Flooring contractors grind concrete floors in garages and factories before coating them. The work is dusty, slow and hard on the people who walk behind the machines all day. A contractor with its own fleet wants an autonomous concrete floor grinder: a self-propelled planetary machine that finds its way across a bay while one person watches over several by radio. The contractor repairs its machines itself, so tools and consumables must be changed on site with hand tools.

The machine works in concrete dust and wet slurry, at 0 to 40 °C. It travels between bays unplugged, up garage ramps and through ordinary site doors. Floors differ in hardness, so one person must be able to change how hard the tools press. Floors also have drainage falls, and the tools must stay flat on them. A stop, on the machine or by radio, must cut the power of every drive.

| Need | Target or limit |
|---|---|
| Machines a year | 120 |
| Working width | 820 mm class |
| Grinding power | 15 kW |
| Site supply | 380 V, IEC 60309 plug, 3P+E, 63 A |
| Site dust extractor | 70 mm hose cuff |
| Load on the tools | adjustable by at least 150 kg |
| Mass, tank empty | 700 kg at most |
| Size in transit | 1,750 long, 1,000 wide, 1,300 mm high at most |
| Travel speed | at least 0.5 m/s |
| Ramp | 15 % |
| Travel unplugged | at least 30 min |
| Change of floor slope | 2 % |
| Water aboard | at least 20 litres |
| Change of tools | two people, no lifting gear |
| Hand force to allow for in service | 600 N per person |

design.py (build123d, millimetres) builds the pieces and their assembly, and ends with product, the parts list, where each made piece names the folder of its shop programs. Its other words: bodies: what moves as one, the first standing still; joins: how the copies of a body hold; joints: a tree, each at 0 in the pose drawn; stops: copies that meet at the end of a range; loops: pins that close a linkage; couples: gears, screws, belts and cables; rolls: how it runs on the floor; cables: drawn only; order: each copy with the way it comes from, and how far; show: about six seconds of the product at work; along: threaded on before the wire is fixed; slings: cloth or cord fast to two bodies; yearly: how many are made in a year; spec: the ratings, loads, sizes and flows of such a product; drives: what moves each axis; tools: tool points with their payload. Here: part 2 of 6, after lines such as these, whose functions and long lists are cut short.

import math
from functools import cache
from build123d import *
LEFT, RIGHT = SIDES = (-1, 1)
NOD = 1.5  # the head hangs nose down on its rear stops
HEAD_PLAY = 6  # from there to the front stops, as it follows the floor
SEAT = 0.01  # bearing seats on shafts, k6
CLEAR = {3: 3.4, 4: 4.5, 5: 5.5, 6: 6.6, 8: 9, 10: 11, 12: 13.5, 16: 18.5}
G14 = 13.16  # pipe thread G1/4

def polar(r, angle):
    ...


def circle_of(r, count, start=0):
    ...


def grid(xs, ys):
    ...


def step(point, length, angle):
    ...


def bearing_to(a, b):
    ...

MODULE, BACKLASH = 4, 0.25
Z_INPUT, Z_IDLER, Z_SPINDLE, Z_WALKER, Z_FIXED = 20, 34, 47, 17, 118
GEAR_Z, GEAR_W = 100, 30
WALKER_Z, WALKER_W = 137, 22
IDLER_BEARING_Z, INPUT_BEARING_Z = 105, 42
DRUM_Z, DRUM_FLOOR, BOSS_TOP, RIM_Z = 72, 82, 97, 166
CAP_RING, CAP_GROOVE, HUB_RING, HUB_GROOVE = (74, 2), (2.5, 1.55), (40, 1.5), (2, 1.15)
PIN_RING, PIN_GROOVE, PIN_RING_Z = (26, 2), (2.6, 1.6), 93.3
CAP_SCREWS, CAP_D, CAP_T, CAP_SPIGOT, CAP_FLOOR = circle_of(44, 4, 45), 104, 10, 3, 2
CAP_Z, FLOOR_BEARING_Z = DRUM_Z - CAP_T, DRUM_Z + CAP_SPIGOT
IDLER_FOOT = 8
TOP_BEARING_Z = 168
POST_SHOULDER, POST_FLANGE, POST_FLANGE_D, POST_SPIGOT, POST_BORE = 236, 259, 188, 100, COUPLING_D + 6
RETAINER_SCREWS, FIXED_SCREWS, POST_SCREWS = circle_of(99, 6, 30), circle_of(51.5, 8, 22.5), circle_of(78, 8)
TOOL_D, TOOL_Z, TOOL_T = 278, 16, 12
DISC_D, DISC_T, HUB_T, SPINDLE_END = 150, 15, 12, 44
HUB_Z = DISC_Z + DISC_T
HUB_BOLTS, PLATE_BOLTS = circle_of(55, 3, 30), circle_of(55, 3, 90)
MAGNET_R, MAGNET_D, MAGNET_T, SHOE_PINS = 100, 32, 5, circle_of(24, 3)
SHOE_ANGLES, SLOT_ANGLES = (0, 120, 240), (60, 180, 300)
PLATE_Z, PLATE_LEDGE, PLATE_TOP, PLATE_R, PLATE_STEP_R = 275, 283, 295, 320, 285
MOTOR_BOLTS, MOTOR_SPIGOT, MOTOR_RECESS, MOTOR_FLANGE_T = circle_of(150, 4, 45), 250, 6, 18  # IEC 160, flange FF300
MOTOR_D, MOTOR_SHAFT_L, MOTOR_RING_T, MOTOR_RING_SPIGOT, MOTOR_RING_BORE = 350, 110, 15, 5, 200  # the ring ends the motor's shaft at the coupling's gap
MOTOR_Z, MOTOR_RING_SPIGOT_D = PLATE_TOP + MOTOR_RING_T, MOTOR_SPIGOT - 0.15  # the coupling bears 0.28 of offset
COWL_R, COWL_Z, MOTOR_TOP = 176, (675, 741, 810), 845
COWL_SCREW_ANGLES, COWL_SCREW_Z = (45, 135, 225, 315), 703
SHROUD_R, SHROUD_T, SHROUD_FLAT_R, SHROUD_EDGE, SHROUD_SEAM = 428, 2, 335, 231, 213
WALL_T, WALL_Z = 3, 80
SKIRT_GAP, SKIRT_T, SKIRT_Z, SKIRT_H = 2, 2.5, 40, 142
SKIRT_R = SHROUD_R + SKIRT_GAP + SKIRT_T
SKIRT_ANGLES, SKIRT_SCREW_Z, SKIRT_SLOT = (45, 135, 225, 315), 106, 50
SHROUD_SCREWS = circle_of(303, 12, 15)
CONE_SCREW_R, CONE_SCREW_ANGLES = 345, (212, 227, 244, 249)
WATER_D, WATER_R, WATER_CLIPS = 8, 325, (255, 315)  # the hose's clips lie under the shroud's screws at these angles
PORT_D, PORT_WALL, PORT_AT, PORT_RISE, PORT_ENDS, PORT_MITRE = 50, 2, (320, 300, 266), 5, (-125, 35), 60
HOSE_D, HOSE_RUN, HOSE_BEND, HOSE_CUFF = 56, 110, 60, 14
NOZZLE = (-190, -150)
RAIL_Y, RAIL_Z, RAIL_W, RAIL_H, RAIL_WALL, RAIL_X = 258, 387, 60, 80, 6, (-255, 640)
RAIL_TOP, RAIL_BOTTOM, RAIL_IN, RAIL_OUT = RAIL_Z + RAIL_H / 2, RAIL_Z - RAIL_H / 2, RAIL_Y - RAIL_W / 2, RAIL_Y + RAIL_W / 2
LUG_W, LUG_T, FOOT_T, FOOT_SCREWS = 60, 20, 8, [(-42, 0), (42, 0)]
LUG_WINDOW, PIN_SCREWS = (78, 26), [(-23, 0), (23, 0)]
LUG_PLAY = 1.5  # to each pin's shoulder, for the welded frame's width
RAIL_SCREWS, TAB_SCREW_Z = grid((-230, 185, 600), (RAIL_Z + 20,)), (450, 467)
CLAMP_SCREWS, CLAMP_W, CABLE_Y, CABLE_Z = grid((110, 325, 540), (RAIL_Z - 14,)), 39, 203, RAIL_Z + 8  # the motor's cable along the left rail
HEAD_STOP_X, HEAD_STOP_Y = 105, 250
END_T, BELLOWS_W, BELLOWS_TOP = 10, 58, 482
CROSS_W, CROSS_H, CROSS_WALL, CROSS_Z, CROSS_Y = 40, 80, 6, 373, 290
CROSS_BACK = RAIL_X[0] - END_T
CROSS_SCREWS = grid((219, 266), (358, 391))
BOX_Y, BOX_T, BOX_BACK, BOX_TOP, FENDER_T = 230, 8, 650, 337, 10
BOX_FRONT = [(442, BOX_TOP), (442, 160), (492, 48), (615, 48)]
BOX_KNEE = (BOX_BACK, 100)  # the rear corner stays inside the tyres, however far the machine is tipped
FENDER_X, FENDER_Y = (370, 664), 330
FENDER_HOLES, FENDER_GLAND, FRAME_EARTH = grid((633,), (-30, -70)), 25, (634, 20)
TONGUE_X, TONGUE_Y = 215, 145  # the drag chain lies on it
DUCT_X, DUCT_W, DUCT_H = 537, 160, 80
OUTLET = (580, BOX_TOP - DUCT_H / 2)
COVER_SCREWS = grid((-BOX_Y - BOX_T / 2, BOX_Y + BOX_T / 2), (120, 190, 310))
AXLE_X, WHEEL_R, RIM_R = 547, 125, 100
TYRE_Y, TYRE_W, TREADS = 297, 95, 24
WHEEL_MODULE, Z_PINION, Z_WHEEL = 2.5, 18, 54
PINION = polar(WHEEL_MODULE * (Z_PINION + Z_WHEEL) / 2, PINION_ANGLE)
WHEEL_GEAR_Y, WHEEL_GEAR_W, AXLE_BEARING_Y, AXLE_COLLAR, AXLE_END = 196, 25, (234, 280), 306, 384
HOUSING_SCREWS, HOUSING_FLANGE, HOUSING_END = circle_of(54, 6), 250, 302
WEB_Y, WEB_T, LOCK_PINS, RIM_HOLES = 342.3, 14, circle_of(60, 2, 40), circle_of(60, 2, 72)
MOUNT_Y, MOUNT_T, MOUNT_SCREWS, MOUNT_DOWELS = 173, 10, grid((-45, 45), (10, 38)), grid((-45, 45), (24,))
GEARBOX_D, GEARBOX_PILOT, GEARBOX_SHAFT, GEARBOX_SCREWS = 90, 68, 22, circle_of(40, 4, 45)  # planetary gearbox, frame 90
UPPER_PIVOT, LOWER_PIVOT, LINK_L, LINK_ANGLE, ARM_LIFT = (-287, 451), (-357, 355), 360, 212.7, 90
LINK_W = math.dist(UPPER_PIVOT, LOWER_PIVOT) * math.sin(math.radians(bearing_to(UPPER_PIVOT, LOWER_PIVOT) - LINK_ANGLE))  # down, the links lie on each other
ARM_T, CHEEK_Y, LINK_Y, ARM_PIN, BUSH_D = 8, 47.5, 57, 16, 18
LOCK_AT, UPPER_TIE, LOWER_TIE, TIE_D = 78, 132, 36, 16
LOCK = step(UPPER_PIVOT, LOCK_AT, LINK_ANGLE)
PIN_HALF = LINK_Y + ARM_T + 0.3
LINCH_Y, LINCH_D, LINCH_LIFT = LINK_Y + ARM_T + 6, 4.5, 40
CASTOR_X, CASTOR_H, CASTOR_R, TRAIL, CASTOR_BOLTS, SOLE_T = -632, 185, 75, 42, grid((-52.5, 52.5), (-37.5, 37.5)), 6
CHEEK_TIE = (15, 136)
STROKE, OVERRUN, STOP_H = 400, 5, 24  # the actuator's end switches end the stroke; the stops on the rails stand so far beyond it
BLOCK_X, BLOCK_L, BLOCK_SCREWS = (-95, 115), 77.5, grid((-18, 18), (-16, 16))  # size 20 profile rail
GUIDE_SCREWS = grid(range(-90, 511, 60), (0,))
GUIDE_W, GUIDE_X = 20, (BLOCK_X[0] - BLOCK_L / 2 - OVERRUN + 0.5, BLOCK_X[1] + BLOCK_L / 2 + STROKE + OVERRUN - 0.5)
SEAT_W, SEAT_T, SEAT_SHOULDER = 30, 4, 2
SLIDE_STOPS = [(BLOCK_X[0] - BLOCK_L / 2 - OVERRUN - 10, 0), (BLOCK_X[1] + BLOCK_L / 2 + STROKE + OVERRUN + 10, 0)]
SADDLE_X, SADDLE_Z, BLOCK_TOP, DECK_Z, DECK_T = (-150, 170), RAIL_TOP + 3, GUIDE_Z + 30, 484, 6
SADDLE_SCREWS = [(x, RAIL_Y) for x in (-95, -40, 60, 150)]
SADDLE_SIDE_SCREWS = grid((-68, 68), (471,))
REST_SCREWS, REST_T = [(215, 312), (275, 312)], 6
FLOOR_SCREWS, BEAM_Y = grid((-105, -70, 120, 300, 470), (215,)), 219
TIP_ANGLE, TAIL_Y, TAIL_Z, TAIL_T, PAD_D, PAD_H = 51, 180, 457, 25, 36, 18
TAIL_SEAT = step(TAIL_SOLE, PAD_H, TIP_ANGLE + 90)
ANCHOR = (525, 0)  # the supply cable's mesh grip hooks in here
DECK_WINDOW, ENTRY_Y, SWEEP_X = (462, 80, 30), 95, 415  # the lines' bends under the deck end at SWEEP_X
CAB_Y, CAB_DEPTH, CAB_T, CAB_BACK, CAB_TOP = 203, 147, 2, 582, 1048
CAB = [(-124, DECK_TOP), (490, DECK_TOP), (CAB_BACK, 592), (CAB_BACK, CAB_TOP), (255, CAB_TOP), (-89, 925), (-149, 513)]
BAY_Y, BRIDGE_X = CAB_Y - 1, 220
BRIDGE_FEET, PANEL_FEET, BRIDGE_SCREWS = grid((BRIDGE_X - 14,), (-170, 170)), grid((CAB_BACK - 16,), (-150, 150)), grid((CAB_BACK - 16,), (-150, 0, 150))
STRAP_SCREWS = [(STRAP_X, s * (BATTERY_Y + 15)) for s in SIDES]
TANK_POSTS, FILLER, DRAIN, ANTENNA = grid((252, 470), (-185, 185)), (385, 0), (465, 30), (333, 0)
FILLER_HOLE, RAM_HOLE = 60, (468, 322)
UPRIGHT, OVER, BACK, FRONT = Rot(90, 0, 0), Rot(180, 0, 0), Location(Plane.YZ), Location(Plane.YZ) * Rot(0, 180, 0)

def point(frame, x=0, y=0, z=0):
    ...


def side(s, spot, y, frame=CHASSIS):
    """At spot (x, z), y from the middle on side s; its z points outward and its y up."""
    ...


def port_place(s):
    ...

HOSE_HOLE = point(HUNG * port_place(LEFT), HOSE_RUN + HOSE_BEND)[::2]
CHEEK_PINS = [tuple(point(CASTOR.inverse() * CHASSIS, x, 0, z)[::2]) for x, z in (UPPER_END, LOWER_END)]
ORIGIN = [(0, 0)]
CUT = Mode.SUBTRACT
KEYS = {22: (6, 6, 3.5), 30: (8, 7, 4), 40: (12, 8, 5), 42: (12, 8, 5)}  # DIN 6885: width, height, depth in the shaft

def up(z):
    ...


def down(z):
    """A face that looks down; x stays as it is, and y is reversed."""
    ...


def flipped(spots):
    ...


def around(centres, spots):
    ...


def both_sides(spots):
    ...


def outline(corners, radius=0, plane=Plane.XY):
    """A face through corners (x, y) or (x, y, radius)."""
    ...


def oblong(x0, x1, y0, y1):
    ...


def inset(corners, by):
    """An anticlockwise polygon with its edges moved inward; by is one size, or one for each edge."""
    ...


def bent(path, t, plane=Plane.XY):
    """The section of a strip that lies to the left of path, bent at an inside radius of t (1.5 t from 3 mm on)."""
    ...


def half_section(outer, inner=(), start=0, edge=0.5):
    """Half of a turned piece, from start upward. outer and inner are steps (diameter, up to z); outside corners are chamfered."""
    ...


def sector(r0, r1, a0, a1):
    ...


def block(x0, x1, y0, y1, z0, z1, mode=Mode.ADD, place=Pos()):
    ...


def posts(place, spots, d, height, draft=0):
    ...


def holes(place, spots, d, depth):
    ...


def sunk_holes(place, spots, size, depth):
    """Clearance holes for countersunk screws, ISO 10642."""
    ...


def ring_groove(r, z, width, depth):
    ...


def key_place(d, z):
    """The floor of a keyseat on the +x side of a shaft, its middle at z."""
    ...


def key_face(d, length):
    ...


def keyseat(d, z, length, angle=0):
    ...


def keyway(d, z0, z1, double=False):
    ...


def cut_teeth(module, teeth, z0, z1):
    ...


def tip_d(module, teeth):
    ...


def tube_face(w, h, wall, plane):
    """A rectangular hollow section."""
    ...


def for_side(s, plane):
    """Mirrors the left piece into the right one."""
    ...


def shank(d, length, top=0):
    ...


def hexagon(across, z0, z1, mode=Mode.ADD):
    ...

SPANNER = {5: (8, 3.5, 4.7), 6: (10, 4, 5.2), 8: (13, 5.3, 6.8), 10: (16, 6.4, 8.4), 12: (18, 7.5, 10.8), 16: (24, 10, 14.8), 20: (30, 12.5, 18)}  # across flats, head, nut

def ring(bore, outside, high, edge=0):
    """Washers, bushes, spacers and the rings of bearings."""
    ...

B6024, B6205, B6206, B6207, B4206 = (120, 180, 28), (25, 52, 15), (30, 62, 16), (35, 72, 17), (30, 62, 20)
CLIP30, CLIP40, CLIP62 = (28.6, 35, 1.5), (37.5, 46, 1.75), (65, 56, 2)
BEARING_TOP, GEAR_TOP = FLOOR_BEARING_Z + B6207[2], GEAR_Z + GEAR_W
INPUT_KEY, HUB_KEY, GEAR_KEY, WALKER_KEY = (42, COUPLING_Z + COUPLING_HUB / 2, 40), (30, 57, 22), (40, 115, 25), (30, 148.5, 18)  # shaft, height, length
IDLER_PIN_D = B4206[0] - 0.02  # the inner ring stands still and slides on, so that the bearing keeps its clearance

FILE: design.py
@cache
def make_idler_pin():
    top, foot = IDLER_BEARING_Z + B4206[2], BOSS_TOP - IDLER_FOOT + 0.5
    groove = [(IDLER_PIN_D, PIN_RING_Z - PIN_GROOVE[0] / 2), (30 - 2 * PIN_GROOVE[1], PIN_RING_Z + PIN_GROOVE[0] / 2)]
    with BuildPart() as part:
        revolve(half_section([*groove, (IDLER_PIN_D, BOSS_TOP), (39, IDLER_BEARING_Z), (IDLER_PIN_D, top), (CLIP30[0], top + 1.6), (29.9, GEAR_TOP)], start=foot), Axis.Z)
        holes(down(foot), ORIGIN, 10, 23)
    return part.part


@cache
def make_spindle():
    walker_top = WALKER_Z + WALKER_W
    with BuildPart() as part:
        revolve(half_section([(29.98, FLOOR_BEARING_Z + 0.5), (35 + SEAT, BEARING_TOP), (46, GEAR_Z), (39.98, GEAR_TOP), (CLIP40[0], GEAR_TOP + 1.85), (39.9, WALKER_Z),
                              (29.98, walker_top), (CLIP30[0], walker_top + 1.6), (29.9, TOP_BEARING_Z), (25 + SEAT, TOP_BEARING_Z + B6205[2] - 1)], start=SPINDLE_END), Axis.Z)
        for seat in (HUB_KEY, GEAR_KEY, WALKER_KEY):
            keyseat(*seat)
        holes(down(SPINDLE_END), ORIGIN, 12, 26)
    return part.part


GEAR_WINDOWS, GEAR_WINDOW_D = circle_of(58, 10, 18), 25


@cache
def make_spindle_gear():
    with BuildPart() as part:
        revolve(half_section([(tip_d(MODULE, Z_SPINDLE), GEAR_W)], [(40, GEAR_W)]), Axis.Z)
        cut_teeth(MODULE, Z_SPINDLE, 0, GEAR_W)
        keyway(40, 0, GEAR_W)
        holes(up(GEAR_W), GEAR_WINDOWS, GEAR_WINDOW_D, GEAR_W)
    return part.part


@cache
def make_drum_pinion():
    """Walks round the fixed gear and so turns the drum."""
    with BuildPart() as part:
        revolve(half_section([(tip_d(MODULE, Z_WALKER), WALKER_W)], [(30, WALKER_W)]), Axis.Z)
        cut_teeth(MODULE, Z_WALKER, 0, WALKER_W)
        keyway(30, 0, WALKER_W)
    return part.part


CAP_OUTSIDE = [(CAP_D, CAP_T), (B6207[1] - 0.03, CAP_T + CAP_SPIGOT)]  # the spigot centres a cap in the bearing's seat, and holds the outer ring


@cache
def make_seal_cap():
    """Its floor shields the seal, and the V-ring runs under it."""
    with BuildPart() as part:
        revolve(half_section(CAP_OUTSIDE, [(52, CAP_FLOOR), (65, CAP_T + CAP_SPIGOT)]), Axis.Z)
        sunk_holes(down(0), CAP_SCREWS, 6, CAP_T)
        ring_groove(sum(CAP_RING) / 2, CAP_T, *CAP_GROOVE)
    return part.part


@cache
def make_centre_cap():
    """The input pinion's lower bearing floats in it."""
    seat = INPUT_BEARING_Z - CAP_Z
    with BuildPart() as part:
        revolve(half_section([(64, 0), *CAP_OUTSIDE], [(0, seat - 4), (44, seat - 1), (B6205[1], seat + B6205[2] + 1), (62, CAP_T + CAP_SPIGOT)], start=seat - 8), Axis.Z)
        sunk_holes(down(0), CAP_SCREWS, 6, CAP_T)
        ring_groove(sum(CAP_RING) / 2, CAP_T, *CAP_GROOVE)
    return part.part


@cache
def v_ring():
    """Stretched on to the hub, it turns with it and throws the slurry off; its lip presses on the cap."""
    with BuildPart() as part:
        revolve(outline([(24.4, 0), (28.5, 0), (29.5, 4), (26.5, 4.6), (30, 6.6), (29.5, 7.3), (24.4, 5.2)], plane=Plane.XZ), Axis.Z)
    return part.part


@cache
def breather():
    with BuildPart() as part:
        shank(16, 12)
        hexagon(22, 0, 8)
        revolve(half_section([(16, 11), (30, 24)], start=8, edge=1), Axis.Z)
        holes(down(-12), ORIGIN, 8, 26)
    return part.part


@cache
def make_tool_hub():
    """The seal runs on its neck; the O-ring in its top keeps the oil out of the keyway."""
    top = FLOOR_BEARING_Z - HUB_Z
    with BuildPart() as part:
        revolve(half_section([(DISC_D, HUB_T), (50, top - 1.5), (46, top)], [(30, top)]), Axis.Z)
        keyway(30, 0, top)
        holes(up(HUB_T), HUB_BOLTS, 10, HUB_T)
        holes(up(HUB_T), PLATE_BOLTS, 24, HUB_T)
        ring_groove(sum(HUB_RING) / 2, top, *HUB_GROOVE)
    return part.part


@cache
def end_washer(d, size, t):
    """Closes a shaft's end, under a countersunk screw."""
    with BuildPart() as part:
        revolve(half_section([(d, t)]), Axis.Z)
        sunk_holes(up(t), ORIGIN, size, t)
    return part.part


def make_spindle_washer():
    return end_washer(44, 12, 9)


MAGNETS = [polar(MAGNET_R, a) for a in SHOE_ANGLES]
PIN_HOLES = [step(polar(MAGNET_R, a), math.hypot(*p), a + bearing_to((0, 0), p)) for a in SHOE_ANGLES for p in SHOE_PINS]


@cache
def make_tool_plate():
    with BuildPart() as part:
        posts(up(0), ORIGIN, TOOL_D, TOOL_T)
        holes(up(TOOL_T), ORIGIN, 24, TOOL_T)
        holes(up(TOOL_T), HUB_BOLTS, 30, TOOL_T)
        holes(up(TOOL_T), PLATE_BOLTS, 10, TOOL_T)
        for a in SLOT_ANGLES:
            extrude(Rot(0, 0, a) * outline([(76, -9), (126, -6.5), (126, 6.5), (76, 9)], 3), TOOL_T, mode=CUT)
        holes(down(0), MAGNETS, MAGNET_D + 0.2, MAGNET_T)
        holes(down(0), MAGNETS, 5, TOOL_T)
        holes(down(0), PIN_HOLES, 8.2, TOOL_T)
    return part.part


@cache
def flexible_disc():
    with BuildPart() as part:
        revolve(half_section([(DISC_D, DISC_T)], [(50, DISC_T)], edge=2), Axis.Z)
        holes(up(DISC_T), HUB_BOLTS + PLATE_BOLTS, 10.4, DISC_T)
    return part.part


@cache
def diamond_shoe():
    with BuildPart() as part:
        extrude(up(-6) * outline([(-24, -27), (36, -38), (36, 38), (-24, 27)], 3), 6)
        posts(up(0), SHOE_PINS, 7.8, 6)
        posts(down(-6), [(18, -18), (18, 18)], 32, TOOL_Z - 6)
    return part.part


# ---------------------------------------------------------------- top plate, motor and shroud

HEAD_STOPS = grid((-HEAD_STOP_X, HEAD_STOP_X), (-HEAD_STOP_Y, HEAD_STOP_Y))
LUG_SPOTS = [(0, s * RAIL_Y) for s in SIDES]


def stop_top(x):
    """The height at which the rim of a stop screw meets the rail at the end of the head's play."""
    angle = NOD if x > 0 else HEAD_PLAY - NOD
    return RAIL_Z - (RAIL_H / 2 + polar(HEAD_STOP_X + SPANNER[12][0] / 2, angle)[1]) / polar(1, angle)[0]


@cache
def make_top_plate():
    with BuildPart() as part:
        revolve(half_section([(2 * PLATE_R, PLATE_LEDGE), (2 * PLATE_STEP_R, PLATE_TOP)], [(POST_SPIGOT, PLATE_TOP - MOTOR_RECESS), (MOTOR_SPIGOT + 0.05, PLATE_TOP)], start=PLATE_Z, edge=0), Axis.Z)
        sunk_holes(up(PLATE_TOP - MOTOR_RECESS), POST_SCREWS, 10, 20)
        for spots, d in ((MOTOR_BOLTS, 16), (around(LUG_SPOTS, FOOT_SCREWS), 10), (HEAD_STOPS, 12), (SHROUD_SCREWS, 8), ([NOZZLE], G14)):
            holes(up(PLATE_TOP), spots, d, PLATE_TOP - PLATE_Z)
    return part.part


@cache
def make_motor_ring():
    """Between top plate and motor, with the IEC 160 spigot below and its register above"""
    with BuildPart() as part:
        revolve(half_section([(MOTOR_RING_SPIGOT_D, 0), (MOTOR_D, MOTOR_RING_T)], [(MOTOR_RING_BORE, MOTOR_RING_T - MOTOR_RECESS), (MOTOR_SPIGOT + 0.05, MOTOR_RING_T)], start=-MOTOR_RING_SPIGOT, edge=0), Axis.Z)
        holes(up(MOTOR_RING_T), MOTOR_BOLTS, CLEAR[16], MOTOR_RING_T)
    return part.part


@cache
def make_lug_foot():
    with BuildPart() as part:
        extrude(outline(oblong(-56, 56, -19, 19), 6), FOOT_T)
        holes(up(FOOT_T), FOOT_SCREWS, CLEAR[10], FOOT_T)
    return part.part


@cache
def make_pivot_lug():
    foot = PLATE_TOP + FOOT_T - RAIL_Z
    with BuildPart() as part:
        extrude(outline([(-LUG_W / 2 + 2, foot, 0), (LUG_W / 2 - 2, foot, 0), (LUG_W / 2, 27), (-LUG_W / 2, 27)], 26), LUG_T)
        holes(up(LUG_T), ORIGIN, 28, LUG_T)
    return part.part


@cache
def make_pivot_pin():
    """Its shoulder keeps the head near the middle"""
    with BuildPart() as part:
        revolve(half_section([(62, 0), (31.96, (RAIL_W - LUG_T) / 2 - LUG_PLAY), (24.95, RAIL_W)], start=-6, edge=0.8), Axis.Z)
        holes(up(0), PIN_SCREWS, CLEAR[6], 6)
    return part.part


TERMINAL_BOX, GLAND_AT = (-236, -128, 80, 405, 532), (-190, 478)
FIN_Z, MOTOR_PAD_Z, FOOT_PAD_Z, FOOT_PAD_ANGLES = 402, 585, (560, 612), (123, 237)
ROTOR_R, ROTOR_Z = 80, (420, 620)


@cache
def motor_stator():
    x0, x1, y, z0, z1 = TERMINAL_BOX
    neck = MOTOR_Z + MOTOR_FLANGE_T
    with BuildPart() as part:
        revolve(outline([(21.1, MOTOR_Z), (118, MOTOR_Z), (118, MOTOR_Z - 5), (MOTOR_SPIGOT / 2, MOTOR_Z - 5), (MOTOR_SPIGOT / 2, MOTOR_Z), (MOTOR_D / 2, MOTOR_Z), (MOTOR_D / 2, neck), (118, neck, 8), (118, FIN_Z - 18), (140, FIN_Z - 6), (140, COWL_Z[0]),
                         (COWL_R, COWL_Z[0]), (COWL_R, COWL_Z[1]), (COWL_R - 3, COWL_Z[1] + 3), (COWL_R - 3, COWL_Z[2]), (168, COWL_Z[2] + 2), (148, MOTOR_TOP, 8), (0, MOTOR_TOP), (0, ROTOR_Z[1] + 0.2), (ROTOR_R + 0.5, ROTOR_Z[1] + 0.2),
                         (ROTOR_R + 0.5, ROTOR_Z[0] - 0.2), (21.1, ROTOR_Z[0] - 0.2)], plane=Plane.XZ), Axis.Z)
        fin = outline([(135, FIN_Z), (167, FIN_Z + 14), (167, COWL_Z[0] + 1), (135, COWL_Z[0] + 1)], plane=Plane.XZ.offset(-2))
        extrude([Rot(0, 0, 7.5 * k + 3.75) * fin for k in range(48)], 4)
        for a in COWL_SCREW_ANGLES:
            block(130, 169, -13, 13, FIN_Z + 5, COWL_Z[0] + 1, place=Rot(0, 0, a))
            holes(Rot(0, 0, a) * Pos(COWL_R + 1, 0, COWL_SCREW_Z) * BACK, ORIGIN, 20, 1.5)
            holes(Rot(0, 0, a) * Pos(COWL_R, 0, COWL_SCREW_Z) * BACK, ORIGIN, 8, 16)
        extrude(outline(oblong(-y, y, z0, z1), 10, Plane.YZ.offset(x0 + 14)), x1 - x0 - 14)
        loft([outline(oblong(-y + k, y - k, z0 + k, z1 - k), 10, Plane.YZ.offset(x)) for k, x in ((12, x0), (-2, x0 + 14))])
        gland = Pos(GLAND_AT[0], -y, GLAND_AT[1]) * UPRIGHT
        extrude(gland * outline(circle_of(24, 6)), 14)
        posts(gland, ORIGIN, 32, 34)
        lid, corners = Pos(x0, 0, 0) * FRONT, grid((12 - y, y - 12), (z0 + 12, z1 - 12))
        holes(lid, corners, 18, 9)
        posts(lid * up(-9), corners, 10, 4)
        block(-172, -160, -18, 18, MOTOR_PAD_Z - 25, MOTOR_PAD_Z + 25)
        holes(radial(180, 172, MOTOR_PAD_Z), ORIGIN, 12, 10)
        for a, z in grid(FOOT_PAD_ANGLES, FOOT_PAD_Z):
            block(130, 170, -16, 16, z - 14, z + 14, place=Rot(0, 0, a))
        extrude([up(MOTOR_TOP - 12) * sector(r, r + 11, a + 4, a + 41) for r in (48, 66, 84, 102, 120) for a in range(0, 360, 45)], 12, dir=(0, 0, 1), mode=CUT)
        holes(up(neck), MOTOR_BOLTS, CLEAR[16], MOTOR_FLANGE_T)
    return part.part


@cache
def motor_rotor():
    with BuildPart() as part:
        revolve(half_section([(42 + SEAT, ROTOR_Z[0]), (2 * ROTOR_R, ROTOR_Z[1])], start=MOTOR_Z - MOTOR_SHAFT_L, edge=1), Axis.Z)
        extrude(key_place(42, MOTOR_Z - 58) * key_face(42, 90), KEYS[42][1])
    return part.part


SHROUD_PATH = [(PLATE_STEP_R + 1, PLATE_LEDGE + SHROUD_T), (SHROUD_FLAT_R, PLATE_LEDGE + SHROUD_T), (SHROUD_R, SHROUD_EDGE), (SHROUD_R, SHROUD_SEAM)]
SHROUD_BEND, CONE_SLOPE = 8, -bearing_to(*SHROUD_PATH[1:3])
CONE_SCREWS = [Rot(0, 0, a) * Pos(CONE_SCREW_R, 0, SHROUD_PATH[1][1] - (CONE_SCREW_R - SHROUD_FLAT_R) * math.tan(math.radians(CONE_SLOPE))) * Rot(0, CONE_SLOPE, 0) for a in CONE_SCREW_ANGLES]


def shroud_section():
    inside = inset(SHROUD_PATH[::-1] + [(SHROUD_PATH[0][0], SHROUD_SEAM)], [SHROUD_T, SHROUD_T, SHROUD_T, 0, 0])[:4]
    return [(*p, r) for p, r in zip(SHROUD_PATH, (0, SHROUD_BEND, SHROUD_BEND, 0))] + [(*p, r) for p, r in zip(inside, (0, SHROUD_BEND - SHROUD_T, SHROUD_BEND - SHROUD_T, 0))]


@cache
def port_opening(s):
    """The outline, seen from above, of where a dust port passes through the cone."""
    slope = (SHROUD_PATH[1][1] - SHROUD_EDGE) / (SHROUD_R - SHROUD_FLAT_R)
    spots = []
    for k in range(24):
        y, z = polar(PORT_D / 2 + 0.3, 15 * k)
        low, high, depth = -250, 100, (1 + math.sin(math.radians(15 * k))) / 2
        for _ in range(30):
            p = point(port_place(s), (low + high) / 2, y, z)
            under = p[2] < SHROUD_EDGE + slope * (SHROUD_R - math.hypot(p[0], p[1])) - depth * SHROUD_T * math.hypot(1, slope)
            low, high = ((low + high) / 2, high) if under else (low, (low + high) / 2)
        spots.append(Vector(p[0], p[1]))
    return spots


@cache
def make_shroud_cone():
    with BuildPart() as part:
        revolve(outline(shroud_section(), plane=Plane.XZ), Axis.Z)
        for s in SIDES:
            extrude(up(SHROUD_EDGE - 4) * Face(Wire([Edge.make_spline(port_opening(s), periodic=True)])), 70, dir=(0, 0, 1), mode=CUT)
        holes(up(PLATE_TOP), SHROUD_SCREWS, CLEAR[8], 20)
        for place in CONE_SCREWS:
            holes(place * up(1), ORIGIN, 4, SHROUD_T + 2)
    return part.part


SEAM = 0.03  # half of a rolled ring's gap before it is welded, in degrees


def radial(angle, r, z):
    return Rot(0, 0, angle) * Pos(r, 0, z) * BACK


@cache
def make_shroud_wall():
    with BuildPart() as part:
        extrude(up(WALL_Z) * sector(SHROUD_R - WALL_T, SHROUD_R, SEAM, 360 - SEAM), SHROUD_SEAM - WALL_Z, dir=(0, 0, 1))
        for a in SKIRT_ANGLES:
            holes(radial(a, SHROUD_R + 1, SKIRT_SCREW_Z), ORIGIN, 12.2, 6)
    return part.part


@cache
def make_skirt_nut():
    """Its flange fills the gap, so that the screw doesn't draw the skirt out of round"""
    with BuildPart() as part:
        revolve(half_section([(12, 0), (20, SKIRT_GAP - 0.1)], start=-9), Axis.Z)
        holes(up(SKIRT_GAP), ORIGIN, 6, SKIRT_GAP + 9)
    return part.part


@cache
def make_skirt():
    """Stands raised for transit; for grinding it is lowered in its slots until its strip meets the floor."""
    with BuildPart() as part:
        extrude(up(SKIRT_Z) * sector(SKIRT_R - SKIRT_T, SKIRT_R, SEAM, 360 - SEAM), SKIRT_H, dir=(0, 0, 1))
        for a in SKIRT_ANGLES:
            extrude(radial(a, SKIRT_R - 5, SKIRT_SCREW_Z) * outline(oblong(-4, 4, -4, SKIRT_SLOT + 4), 4), 6, mode=CUT)
    return part.part


@cache
def make_dust_port():
    with BuildPart() as part:
        posts(Pos(PORT_ENDS[0] - 50, 0, 0) * BACK, ORIGIN, PORT_D, PORT_ENDS[1] - PORT_ENDS[0] + 50)
        holes(Pos(PORT_ENDS[1], 0, 0) * BACK, ORIGIN, PORT_D - 2 * PORT_WALL, 300)
        split(bisect_by=Plane((PORT_ENDS[0], 0, 0), z_dir=(1, 0, math.tan(math.radians(PORT_MITRE)))))
    return part.part


@cache
def dust_hose():
    """Wire-wound hose with a smooth cuff at each end; it turns toward +y, where a bead holds it in the side plate."""
    bend = Pos(HOSE_RUN, HOSE_BEND, 0)
    with BuildPart() as part:
        wall = Face(Wire.make_circle(HOSE_D / 2), [Wire.make_circle(PORT_D / 2)])
        wire = Face(Wire.make_circle(HOSE_D / 2 + 2), [Wire.make_circle(PORT_D / 2 + 1)])
        extrude(BACK * wall, HOSE_RUN)
        add(Solid.revolve(Pos(HOSE_RUN, 0, 0) * BACK * wall, 90, Axis(bend.position, (0, 0, 1))))
        bead = [(HOSE_D / 2, 10.2), (HOSE_D / 2 + 1.5, 10.2), (HOSE_D / 2, HOSE_CUFF)]
        cuff = outline([(PORT_D / 2, 0), (HOSE_D / 2, 0), *bead, (PORT_D / 2, HOSE_CUFF)], plane=Plane.XZ)
        add(bend * Rot(0, 0, 90) * Pos(0, -HOSE_BEND, 0) * BACK * Solid.revolve(cuff, 360, Axis.Z))
        turns = [Pos(x, 0, 0) for x in range(24, HOSE_RUN - 3, 9)] + [bend * Rot(0, 0, a) * Pos(0, -HOSE_BEND, 0) for a in range(3, 85, 10)]
        extrude([p * BACK * wire for p in turns], 3.5)
    return part.part


@cache
def hose_clip():
    with BuildPart() as part:
        revolve(half_section([(HOSE_D + 1.6, 12)], [(HOSE_D, 12)], edge=0), Axis.Z)
        posts(Pos(HOSE_D / 2 + 4.6, -16, 6) * Rot(-90, 0, 0), ORIGIN, 9, 30)
    return part.part


@cache
def water_nozzle():
    with BuildPart() as part:
        shank(G14, 10)
        hexagon(17, 0, 8)
        posts(up(8), ORIGIN, 13, 14)
        posts(up(15) * BACK, ORIGIN, 12, 20)
        holes(Pos(20, 0, 15) * BACK, ORIGIN, 5, 22)
        holes(up(15), ORIGIN, 3, 25)
    return part.part


@cache
def water_clip():
    """P-clip; its screw is on the z axis, and the hose runs along y."""
    reach, r = WATER_R - math.hypot(*SHROUD_SCREWS[0]), WATER_D / 2
    with BuildPart() as part:
        extrude(outline([(-8, -7.5), (reach, -7.5, 0), (reach, 7.5, 0), (-8, 7.5)], 6), 1)
        loop = Pos(reach, 7.5, r + 1) * UPRIGHT
        posts(loop, ORIGIN, WATER_D + 1.9, 15)
        holes(loop * up(15), ORIGIN, WATER_D - 0.2, 15)
        holes(up(1), ORIGIN, 8.4, 1)
    return part.part


# ---------------------------------------------------------------- frame


def rail(s):
    """The head's lug comes up through the window in its underside."""
    with BuildPart() as part:
        extrude(tube_face(RAIL_W, RAIL_H, RAIL_WALL, Plane.YZ.offset(RAIL_X[0])), RAIL_X[1] - RAIL_X[0], dir=(1, 0, 0))
        extrude(up(-RAIL_H / 2) * outline(oblong(-LUG_WINDOW[0] / 2, LUG_WINDOW[0] / 2, -LUG_WINDOW[1] / 2, LUG_WINDOW[1] / 2), 5), RAIL_WALL, mode=CUT)
        inside = Pos(0, RAIL_W / 2, 0) * Rot(-90, 0, 0)
        holes(inside, ORIGIN, 25, RAIL_W)
        holes(inside, ORIGIN, 32, RAIL_WALL)
        holes(inside, PIN_SCREWS, 6, RAIL_WALL)
        holes(up(RAIL_H / 2), GUIDE_SCREWS, 5, RAIL_WALL)
        holes(up(RAIL_H / 2), SLIDE_STOPS, 6, RAIL_WALL)
        holes(Pos(0, -RAIL_W / 2, -RAIL_Z) * UPRIGHT, RAIL_SCREWS, 5, RAIL_WALL)
        if s == LEFT:
            holes(inside, [(x, RAIL_Z - z) for x, z in CLAMP_SCREWS], 6, RAIL_WALL)
        for_side(s, Plane.XZ)
    return part.part


@cache
def make_left_rail():
    return rail(LEFT)


@cache
def make_right_rail():
    return rail(RIGHT)


@cache
def make_guide_seat():
    """Welded on the rail; both seats and their shoulders are milled in one set-up of the frame"""
    with BuildPart() as part:
        block(*GUIDE_X, -SEAT_W / 2, SEAT_W / 2, 0, SEAT_T + SEAT_SHOULDER)
        block(*GUIDE_X, -SEAT_W / 2, GUIDE_W / 2, SEAT_T, SEAT_T + SEAT_SHOULDER, CUT)
        holes(up(SEAT_T), GUIDE_SCREWS, 5, SEAT_T)
    return part.part


@cache
def make_front_end_plate():
    """Drawn in y and z; its tongue holds the bellows."""
    a, b = RAIL_Y - BELLOWS_W / 2, RAIL_Y + BELLOWS_W / 2
    with BuildPart() as part:
        extrude(outline([(203, 335), (CROSS_Y + 3, 335), (CROSS_Y + 3, RAIL_TOP), (b, RAIL_TOP + 8), (b, BELLOWS_TOP), (a, BELLOWS_TOP), (a, RAIL_TOP + 8), (203, 410)], 4), END_T)
        holes(up(END_T), CROSS_SCREWS, 10, END_T)
        for edge, face in ((a, FRONT), (b, BACK)):
            for z in TAB_SCREW_Z:
                holes(Pos(edge, z, END_T / 2) * face, ORIGIN, 4, 10)
    return part.part


@cache
def make_rear_end_plate():
    with BuildPart() as part:
        extrude(outline(oblong(-RAIL_W / 2, RAIL_W / 2, RAIL_BOTTOM + 1, BELLOWS_TOP), 4), 5)
    return part.part


CROSS_TOP, CROSS_FRONT = CROSS_Z + CROSS_H / 2, CROSS_BACK - CROSS_W


@cache
def make_gusset():
    with BuildPart() as part:
        extrude(outline([(0, 0), (0, 64), (-6, 64), (-34, 6), (-34, 0)]), 5)
    return part.part


@cache
def make_cross_member():
    """The holes in front let the key through to the screws in its back wall."""
    spots = [(s * y, z - CROSS_Z) for s in SIDES for y, z in CROSS_SCREWS]
    with BuildPart() as part:
        extrude(tube_face(CROSS_W, CROSS_H, CROSS_WALL, Plane.XZ.offset(-CROSS_Y)), 2 * CROSS_Y, dir=(0, -1, 0))
        holes(Pos(-CROSS_W / 2, 0, 0) * FRONT, spots, 18, CROSS_WALL)
        holes(Pos(CROSS_W / 2, 0, 0) * BACK, spots, CLEAR[10], CROSS_WALL)
    return part.part


@cache
def make_cross_cap():
    with BuildPart() as part:
        extrude(outline(oblong(1 - CROSS_W / 2, CROSS_W / 2 - 1, 1 - CROSS_H / 2, CROSS_H / 2 - 1), 2 * CROSS_WALL - 1), 3)
    return part.part


AXLE = (AXLE_X, WHEEL_R)


def beside_pinions(spots):
    """The holes of both motor mounts in a side plate; they share the middle row."""
    return sorted({(round(x, 3), z) for x, z in around([(AXLE_X + s * PINION[0], WHEEL_R + PINION[1]) for s in SIDES], spots)})


@cache
def make_side_plate():
    """The axle's bore and the dowel holes set the gears' centre distance."""
    with BuildPart() as part:
        extrude(outline([*BOX_FRONT, (*BOX_KNEE, 4), (BOX_BACK, BOX_TOP)]), BOX_T)
        holes(up(BOX_T), [AXLE], 80, BOX_T)
        holes(up(BOX_T), around([AXLE], HOUSING_SCREWS), 8, BOX_T)
        holes(up(BOX_T), beside_pinions(MOUNT_SCREWS), CLEAR[8], BOX_T)
        holes(up(BOX_T), beside_pinions(MOUNT_DOWELS), 6.03, BOX_T)
        holes(up(BOX_T), [HOSE_HOLE], HOSE_D + 0.2, BOX_T)
        holes(up(BOX_T), [OUTLET], 62.4, BOX_T)
        holes(Pos(BOX_BACK, 0, BOX_T / 2) * BACK, [(z, 0) for _, z in COVER_SCREWS[:3]], 4, 13)
    return part.part


@cache
def make_belly():
    with BuildPart() as part:
        extrude(bent(BOX_FRONT, 4, Plane.XZ), BOX_Y, both=True)
    return part.part


@cache
def make_fender():
    with BuildPart() as part:
        half = [(TONGUE_X, TONGUE_Y, 90), (FENDER_X[0], TONGUE_Y, 10), (FENDER_X[0], FENDER_Y, 10), (RAIL_X[1] - 8, FENDER_Y, 10), (FENDER_X[1], BOX_Y, 10)]
        extrude(outline(half + [(x, -y, r) for x, y, r in half[::-1]]), FENDER_T)
        holes(up(FENDER_T), FENDER_HOLES, FENDER_GLAND, FENDER_T)
        holes(up(FENDER_T), [FRAME_EARTH], 6, FENDER_T)
    return part.part


@cache
def make_dust_duct():
    """Joins both hoses to the outlet"""
    with BuildPart() as part:
        extrude(tube_face(DUCT_W, DUCT_H, 3, Plane.XZ), BOX_Y, both=True)
    return part.part


@cache
def make_dust_outlet():
    """Takes a 70 mm extractor cuff."""
    with BuildPart() as part:
        revolve(half_section([(62, 0), (70, 52), (76, 62), (70, 72), (76, 78), (66, 135), (70, 150)], [(54, 150)], start=-BOX_T, edge=0.8), Axis.Z)
    return part.part


@cache
def outlet_plug():
    with BuildPart() as part:
        revolve(half_section([(55, 0), (70, 4)], [(48, 0), (0, 4)], start=-14), Axis.Z)
    return part.part


@cache
def make_drive_cover():
    with BuildPart() as part:
        extrude(bent([(BOX_BACK, BOX_TOP - 1), BOX_KNEE, BOX_FRONT[-1]], 2, Plane.XZ), BOX_Y + BOX_T + 3, both=True)
        holes(Pos(BOX_BACK + 2, 0, 0) * BACK, COVER_SCREWS, CLEAR[4], 2)
    return part.part


# ---------------------------------------------------------------- wheels

WHEEL_GEAR_KEY, FLANGE_KEY, KEY_ANGLES = (30, 215, 32), (30, 324, 32), (0, 180)  # two keys in each hub, as the drive reverses
PINION_W, PINION_L, PINION_SEAT = WHEEL_GEAR_W + 2, 36, 13  # teeth, hub, and the shaft's shoulder from the gearbox's face
CLIP_Y, AXLE_SPACER_L = AXLE_BEARING_Y[1] + B6206[2], AXLE_BEARING_Y[1] - AXLE_BEARING_Y[0] - B6206[2]


@cache
def make_axle_housing():
    with BuildPart() as part:
        revolve(half_section([(79.97, BOX_Y + BOX_T), (126, HOUSING_FLANGE), (84, HOUSING_END)], [(54, AXLE_BEARING_Y[0]), (62, CLIP_Y), (CLIP62[0], CLIP_Y + 2.15), (62.4, HOUSING_END)], start=BOX_Y, edge=0.7), Axis.Z)
        holes(up(HOUSING_FLANGE), HOUSING_SCREWS, CLEAR[8], HOUSING_FLANGE - BOX_Y - BOX_T)
    return part.part


def make_axle_spacer():
    return ring(54, 61.8, AXLE_SPACER_L, 0.5)


def make_axle_sleeve():
    """Between the inner rings: the end screw clamps gear, rings and sleeve against the collar, and the balls carry none of it."""
    return ring(30.1, 39, AXLE_SPACER_L, 0.5)


@cache
def make_axle():
    with BuildPart() as part:
        revolve(half_section([(29.98, AXLE_BEARING_Y[0]), (30 + SEAT, CLIP_Y), (38, AXLE_COLLAR), (29.96, AXLE_END)], start=WHEEL_GEAR_Y + 0.5), Axis.Z)
        for angle in KEY_ANGLES:
            keyseat(*WHEEL_GEAR_KEY, angle)
            keyseat(*FLANGE_KEY, angle)
        holes(down(WHEEL_GEAR_Y + 0.5), ORIGIN, 8, 22)
        holes(up(AXLE_END), ORIGIN, 8, 22)
    return part.part


@cache
def make_wheel_gear():
    top = AXLE_BEARING_Y[0] - WHEEL_GEAR_Y
    with BuildPart() as part:
        revolve(half_section([(tip_d(WHEEL_MODULE, Z_WHEEL), WHEEL_GEAR_W), (50, top - 1.5), (40, top)], [(30, top)]), Axis.Z)
        cut_teeth(WHEEL_MODULE, Z_WHEEL, 0, WHEEL_GEAR_W)
        keyway(30, 0, top, double=True)
    return part.part


@cache
def make_wheel_pinion():
    with BuildPart() as part:
        revolve(half_section([(36, PINION_L - PINION_W), (tip_d(WHEEL_MODULE, Z_PINION), PINION_L)], [(GEARBOX_SHAFT, PINION_L)]), Axis.Z)
        cut_teeth(WHEEL_MODULE, Z_PINION, PINION_L - PINION_W, PINION_L)
        keyway(GEARBOX_SHAFT, 0, PINION_L)
    return part.part


def make_axle_washer():
    return end_washer(48, 8, 6)


def make_small_washer():
    return end_washer(30, 6, 5)


MOUNT_W, MOUNT_H, MOUNT_POCKET, MOUNT_LEG, MOUNT_PILOT, MOUNT_CORNER, DOWEL_DEPTH = 53, 46, 36, 1, 4, 14, 13


@cache
def make_motor_mount():
    """An arch over the pinion, open toward the wheel gear."""
    high = BOX_Y - MOUNT_Y
    with BuildPart() as part:
        extrude(outline([(-MOUNT_W, -MOUNT_H, MOUNT_CORNER), (MOUNT_W, -MOUNT_H, MOUNT_CORNER), (MOUNT_W, MOUNT_H), (-MOUNT_W, MOUNT_H)]), high)
        block(-MOUNT_W, MOUNT_W, -MOUNT_H, MOUNT_LEG, MOUNT_T, high, CUT)
        extrude(up(MOUNT_T) * outline(oblong(-MOUNT_POCKET, MOUNT_POCKET, -MOUNT_H, MOUNT_POCKET + 2), 9), high - MOUNT_T, mode=CUT)
        holes(up(MOUNT_T), ORIGIN, 50, MOUNT_T)
        holes(down(0), ORIGIN, GEARBOX_PILOT, MOUNT_PILOT)
        sunk_holes(up(MOUNT_T), GEARBOX_SCREWS, 6, MOUNT_T)
        holes(up(high), MOUNT_SCREWS, 8, 22)
        holes(up(high), MOUNT_DOWELS, 6, DOWEL_DEPTH)
    return part.part


MOTOR_SOCKETS, SOCKET_L = {"power": (-200, 22), "encoder": (-245, 16)}, 45  # under the motor: place along it, diameter


@cache
def gearmotor_case():
    """With the keyed plugs in its sockets."""
    with BuildPart() as part:
        revolve(half_section([(76, -95), (GEARBOX_D, 0), (GEARBOX_PILOT - 0.03, 3)], [(0, -20), (30.2, 3)], start=-100), Axis.Z)
        extrude(up(-265) * outline(oblong(-40, 40, -40, 40), 12), 165)
        posts(down(-265), ORIGIN, 68, 28)
        holes(up(0), GEARBOX_SCREWS, 6, 14)
        for z, d in MOTOR_SOCKETS.values():
            add(Pos(0, -40, z) * UPRIGHT * Solid.revolve(half_section([(d - 4, 12), (d, 26), (d - 5, SOCKET_L)]), 360, Axis.Z))
    return part.part


@cache
def gearmotor_shaft():
    with BuildPart() as part:
        revolve(half_section([(30, PINION_SEAT), (GEARBOX_SHAFT - 0.02, PINION_SEAT + PINION_L - 0.5)], start=-19), Axis.Z)
        extrude(key_place(GEARBOX_SHAFT, PINION_SEAT + PINION_L / 2) * key_face(GEARBOX_SHAFT, 32), KEYS[GEARBOX_SHAFT][1])
        holes(up(PINION_SEAT + PINION_L), ORIGIN, 6, 17)
    return part.part


FLANGE_T = 12


@cache
def make_drive_flange():
    top = WEB_Y - 0.3 - AXLE_COLLAR
    with BuildPart() as part:
        revolve(half_section([(52, top - FLANGE_T), (146, top)], [(30, top)]), Axis.Z)
        keyway(30, 0, top, double=True)
        holes(up(top), LOCK_PINS, 10.2, FLANGE_T)
    return part.part


RIM_Y, DISH_R, RIM_BOSS = (TYRE_Y, TYRE_Y + TYRE_W), 89, (72, 390)


@cache
def make_rim():
    with BuildPart() as part:
        revolve(half_section([(2 * RIM_R, RIM_Y[1])], [(2 * DISH_R, WEB_Y), (34, AXLE_END - 0.3), (51, RIM_Y[1])], start=RIM_Y[0], edge=1), Axis.Z)
        revolve(outline([(RIM_BOSS[0] / 2, RIM_Y[1]), (RIM_BOSS[0] / 2, WEB_Y + WEB_T), (DISH_R, WEB_Y + WEB_T), (DISH_R, RIM_Y[1])], plane=Plane.XZ), Axis.Z, mode=CUT)
        holes(up(WEB_Y + WEB_T), LOCK_PINS, 16, WEB_T)
        holes(up(WEB_Y + WEB_T), RIM_HOLES, 11, WEB_T)
    return part.part


def tyre_section(bore=RIM_R):
    half = TYRE_W / 2
    return outline([(bore, -half), (WHEEL_R - 1.5, -half, 9), (WHEEL_R, 0), (WHEEL_R - 1.5, half, 9), (bore, half)], plane=Plane.XZ)


def tread_notches():
    """Two staggered rows, open toward the shoulders."""
    notch = lambda s: loft([outline(oblong(r, WHEEL_R + 5, -w, w), 1.5, Plane.XY.offset(s * z)) for r, w, z in ((WHEEL_R - 6, 4, 9), (WHEEL_R - 8, 5.5, TYRE_W / 2 + 1))], mode=Mode.PRIVATE)
    return [Rot(0, 0, 360 * (k + 0.25 * s) / TREADS + 3.75) * cutter for s in SIDES for cutter in [notch(s)] for k in range(TREADS)]


@cache
def make_tyre():
    notches = tread_notches()
    with BuildPart() as part:
        revolve(tyre_section(), Axis.Z)
        add(notches, mode=CUT)
    return part.part


@cache
def wheel_lock():
    with BuildPart() as part:
        revolve(half_section([(10, -WEB_T + 1), (16, 0), (22, 7), (14, 12), (28, 26)], start=-WEB_T - 10, edge=1), Axis.Z)
    return part.part

# ---------------------------------------------------------------- castor arm


@cache
def make_root_plate():
    """The notch between its lower holes stops the raised arm."""
    with BuildPart() as part:
        extrude(outline([(CROSS_FRONT, CROSS_Z - CROSS_H / 2 + 2, 0), (CROSS_FRONT, CROSS_TOP, 0), (CROSS_BACK - 2, CROSS_TOP, 0), (CROSS_BACK - 2, 488, 18), (LOCK[0] - 21, 420, 18), (LOWER_PIVOT[0] - 19, CROSS_Z - CROSS_H / 2 + 2, 18)]), ARM_T)
        extrude(Pos(*LOWER_PIVOT) * sector(LOWER_TIE - TIE_D / 2 - 0.5, LOWER_TIE + TIE_D / 2 + 0.5, LINK_ANGLE - ARM_LIFT + 3, LINK_ANGLE), ARM_T, dir=(0, 0, 1), mode=CUT)
        holes(up(ARM_T), [step(LOWER_PIVOT, LOWER_TIE, LINK_ANGLE - ARM_LIFT + 1.6)], TIE_D + 2, ARM_T)
        holes(up(ARM_T), [UPPER_PIVOT, LOWER_PIVOT], ARM_PIN, ARM_T)
        holes(up(ARM_T), [LOCK], ARM_PIN + 0.2, ARM_T)
    return part.part


def link(tie):
    extrude(outline(oblong(-LINK_W / 2, LINK_L + LINK_W / 2, -LINK_W / 2, LINK_W / 2), LINK_W / 2), ARM_T)
    holes(up(ARM_T), [(0, 0), (LINK_L, 0)], BUSH_D, ARM_T)
    holes(up(ARM_T), [(tie, 0)], CLEAR[10], ARM_T)


@cache
def make_upper_link():
    with BuildPart() as part:
        link(UPPER_TIE)
        holes(up(ARM_T), [(LOCK_AT, 0)], ARM_PIN + 0.2, ARM_T)
    return part.part


@cache
def make_lower_link():
    with BuildPart() as part:
        link(LOWER_TIE)
    return part.part


@cache
def make_cheek():
    (a, b), (c, d) = CHEEK_PINS
    with BuildPart() as part:
        extrude(outline([(-66, SOLE_T, 0), (66, SOLE_T, 0), (66, SOLE_T + 10, 3), (48, 48, 30), (50, 96, 40), (a + 36, b + 2, 19), (a - 4, b + 34, 19), (c - 20, d + 10, 20)]), ARM_T)
        holes(up(ARM_T), CHEEK_PINS, ARM_PIN, ARM_T)
        holes(up(ARM_T), [CHEEK_TIE], CLEAR[10], ARM_T)
    return part.part


@cache
def make_sole_plate():
    with BuildPart() as part:
        extrude(outline(oblong(-70, 70, -CHEEK_Y - ARM_T, CHEEK_Y + ARM_T), 4), SOLE_T)
        holes(up(SOLE_T), CASTOR_BOLTS, CLEAR[8], SOLE_T)
    return part.part


def tapped_rod(d, length, size):
    with BuildPart() as part:
        revolve(half_section([(d, length)], edge=0.7), Axis.Z)
        holes(up(length), ORIGIN, size, 2.2 * size)
        holes(down(0), ORIGIN, size, 2.2 * size)
    return part.part


@cache
def make_arm_pin():
    return tapped_rod(ARM_PIN - 0.05, 2 * PIN_HALF, 10)


@cache
def make_link_tie():
    return tapped_rod(TIE_D, 2 * LINK_Y, 10)


@cache
def make_cheek_tie():
    return tapped_rod(TIE_D, 2 * CHEEK_Y, 10)


@cache
def flanged_bush():
    with BuildPart() as part:
        revolve(half_section([(24, 0), (BUSH_D + 0.05, ARM_T - 0.2)], [(ARM_PIN, ARM_T - 0.2)], start=-0.8, edge=0), Axis.Z)
    return part.part


@cache
def ring_pin():
    """With a pull ring, and a hole for its linch pin; z = 0 is the face under its head."""
    length = 2 * (LINK_Y + ARM_T)
    with BuildPart() as part:
        revolve(half_section([(ARM_PIN, 0), (20, 10)], start=-length - 12, edge=1.2), Axis.Z)
        loop = outline([(-15, 2), (15, 2), (10, -40), (-10, -40)], 9).outer_wire().moved(up(6))
        add(Solid.sweep(Face(Wire.make_circle(1.6, Plane(loop @ 0, z_dir=loop % 0))), loop))
        holes(Pos(0, -ARM_PIN, -LINK_Y - ARM_T - LINCH_Y) * UPRIGHT, ORIGIN, LINCH_D + 0.2, 2 * ARM_PIN)
    return part.part


@cache
def linch_pin():
    """It hangs by its head on z = 0; its ring is folded up."""
    with BuildPart() as part:
        revolve(half_section([(LINCH_D, 0), (9, 9)], start=-28, edge=0.8), Axis.Z)
        with Locations(Pos(0, 0, 21) * UPRIGHT):
            Torus(16, 1.3)
    return part.part


@cache
def castor_plate():
    with BuildPart() as part:
        extrude(up(-6) * outline(oblong(-67.5, 67.5, -55, 55), 8), 6)
        posts(down(-6), ORIGIN, 86, 8)
        posts(down(-6), ORIGIN, 20, 22)
        holes(up(0), CASTOR_BOLTS, CLEAR[8], 6)
    return part.part


CASTOR_AXLE = (-TRAIL, CASTOR_R - CASTOR_H)


@cache
def castor_fork():
    x, z = CASTOR_AXLE
    leg = [(-34, -21, 0), (32, -21, 0), (34, -42, 6), (x + 9, z - 27, 20), (x - 28, z - 13, 20)]
    with BuildPart() as part:
        revolve(half_section([(80, -14.2)], [(20.4, -14.2)], start=-27, edge=2), Axis.Z)
        for y in (-27, 32):
            extrude(outline(leg, plane=Plane.XZ.offset(-y)), 5, dir=(0, -1, 0))
        block(-34, 32, -30, 30, -27, -21)
        holes(up(0), ORIGIN, 20.4, 30)
        holes(Pos(x, -32, z) * UPRIGHT, ORIGIN, 12.3, 64)
    return part.part


@cache
def castor_hub():
    with BuildPart() as part:
        revolve(half_section([(36, -23), (104, 23), (36, 26.7)], [(20, 26.7)], start=-26.7, edge=1), Axis.Z)
        extrude([up(z) * sector(21, 47, a, a + 40) for z in (-23, 6) for a in range(10, 370, 72)], 17, dir=(0, 0, 1), mode=CUT)
    return part.part


@cache
def castor_tyre():
    with BuildPart() as part:
        revolve(outline([(52, -23), (CASTOR_R, -22, 9), (CASTOR_R, 22, 9), (52, 23)], plane=Plane.XZ), Axis.Z)
    return part.part


# ---------------------------------------------------------------- slide


@cache
def guide_rail():
    with BuildPart() as part:
        half = [(10, 0), (10, 5), (8, 7), (8, 10), (10, 12), (10, 17.5)]
        extrude(outline(half + [(-y, z) for y, z in half[::-1]], plane=Plane.YZ.offset(GUIDE_X[0])), GUIDE_X[1] - GUIDE_X[0])
        holes(up(17.5), GUIDE_SCREWS, 5.8, 17.5)
        holes(up(17.5), GUIDE_SCREWS, 9.5, 8.5)
    return part.part


@cache
def guide_block():
    with BuildPart() as part:
        half = [(22, 30), (22, 4.6), (10.1, 4.6), (10.1, 5.1), (8.1, 7.1), (8.1, 9.9), (10.1, 11.9), (10.1, 17.6)]
        extrude(outline(half + [(-y, z) for y, z in half[::-1]], plane=Plane.YZ), BLOCK_L / 2, both=True)
        holes(up(30), BLOCK_SCREWS, 5, 8)
    return part.part


def make_slide_stop():
    return end_washer(20, 6, STOP_H)


SADDLE_CHANNEL, BLOCK_GRIP = 46, 14
SADDLE_BLOCK_SCREWS = around([(x, 0) for x in BLOCK_X], BLOCK_SCREWS)


@cache
def make_saddle():
    """Covers two guide blocks between the bellows."""
    with BuildPart() as part:
        block(*SADDLE_X, -BELLOWS_W / 2, BELLOWS_W / 2, SADDLE_Z, DECK_Z)
        block(*SADDLE_X, -SADDLE_CHANNEL / 2, SADDLE_CHANNEL / 2, SADDLE_Z, BLOCK_TOP, CUT)
        holes(up(DECK_Z), SADDLE_BLOCK_SCREWS, CLEAR[5], DECK_Z - BLOCK_TOP)
        holes(up(DECK_Z), SADDLE_BLOCK_SCREWS, 10, DECK_Z - BLOCK_TOP - BLOCK_GRIP)
        holes(up(DECK_Z), [(x, 0) for x, _ in SADDLE_SCREWS], 8, 20)
        for s in SIDES:
            for spot in SADDLE_SIDE_SCREWS:
                holes(side(s, spot, BELLOWS_W / 2, Pos()), ORIGIN, 4, 8)
    return part.part


@cache
def bellows(length, tabs=False, pleats=18):
    def arch(x, fold):
        a, b, top = BELLOWS_W / 2 - fold, BELLOWS_W / 2 - fold - 0.5, BELLOWS_TOP - RAIL_TOP - fold
        return Wire.make_polygon([(x, y, z) for y, z in ((-a, 1), (-b, 1), (-b, top - 0.5), (b, top - 0.5), (b, 1), (a, 1), (a, top), (-a, top))])

    with BuildPart() as part:
        add(Solid.make_loft([arch(2 + (length - 4) * k / (2 * pleats), 7 * (k % 2)) for k in range(2 * pleats + 1)], ruled=True))
        for x in (0, length - 2):
            block(x, x + 2, -BELLOWS_W / 2, BELLOWS_W / 2, 1, BELLOWS_TOP - RAIL_TOP)
            block(x, x + 2, -16, 16, 1, 32, CUT)
        for s in SIDES * tabs:
            tab = side(s, (-END_T / 2, 0), BELLOWS_W / 2, up(-RAIL_TOP))
            block(-END_T / 2 - 2 * (s > 0), END_T / 2 + 2 * (s < 0), TAB_SCREW_Z[0] - 8, TAB_SCREW_Z[1] + 8, 0, 1, place=tab)
            holes(tab * up(1), grid((0,), TAB_SCREW_Z), CLEAR[4], 1)
    return part.part


BAY_SCREWS = BRIDGE_FEET + PANEL_FEET + STRAP_SCREWS


def deck_window(more=0):
    x, w, h = DECK_WINDOW
    return outline(oblong(x - w / 2 - more, x + w / 2 + more, ENTRY_Y - h / 2 - more, ENTRY_Y + h / 2 + more), 8 + more)


@cache
def make_deck():
    half = [(BRIDGE_X - 28, CAB_Y, 10), (CAB[0][0] - 6, CAB_Y, 4), (CAB[0][0] - 6, 338, 4), (CAB[1][0], 338, 4), (CAB[1][0], 215, 10), (CAB_BACK, BAY_Y, 4)]
    with BuildPart() as part:
        extrude(outline(half[::-1] + [(x, -y, r) for x, y, r in half]), DECK_T)
        extrude(deck_window(), DECK_T, mode=CUT)
        holes(up(DECK_T), [ANCHOR], CLEAR[12], DECK_T)
        holes(up(DECK_T), both_sides(SADDLE_SCREWS), CLEAR[8], DECK_T)
        holes(up(DECK_T), both_sides(REST_SCREWS), CLEAR[6], DECK_T)
        holes(up(DECK_T), BAY_SCREWS + both_sides(FLOOR_SCREWS), 6, DECK_T)
        holes(up(DECK_T), flipped([RAM_HOLE]), 12, DECK_T)
        holes(up(DECK_T), TANK_POSTS, CLEAR[8], DECK_T)
    return part.part


@cache
def make_deck_beam():
    """Carries the deck where it stands out behind the saddle"""
    with BuildPart() as part:
        extrude(outline([(CAB[0][0], DECK_Z, 0), (CAB[0][0], RAIL_TOP + 5), (SADDLE_X[1] + 60, RAIL_TOP + 5), (CAB[1][0], DECK_Z - 16), (CAB[1][0], DECK_Z, 0)], 8), DECK_T)
    return part.part


@cache
def make_tail_foot():
    """Its slanted face is level when the machine lies on its back"""
    top, low = step(TAIL_SEAT, (DECK_Z - TAIL_SEAT[1]) / polar(1, TIP_ANGLE)[1], TIP_ANGLE), step(TAIL_SEAT, -PAD_D / 2 - 4, TIP_ANGLE)
    with BuildPart() as part:
        extrude(outline([top, (CAB[1][0], DECK_Z), (CAB[1][0], DECK_Z - 8, 4), (*low, 4)]), TAIL_T)
        holes(Pos(*TAIL_SEAT, TAIL_T / 2) * Rot(0, 0, TIP_ANGLE) * UPRIGHT, ORIGIN, 8, 16)
    return part.part
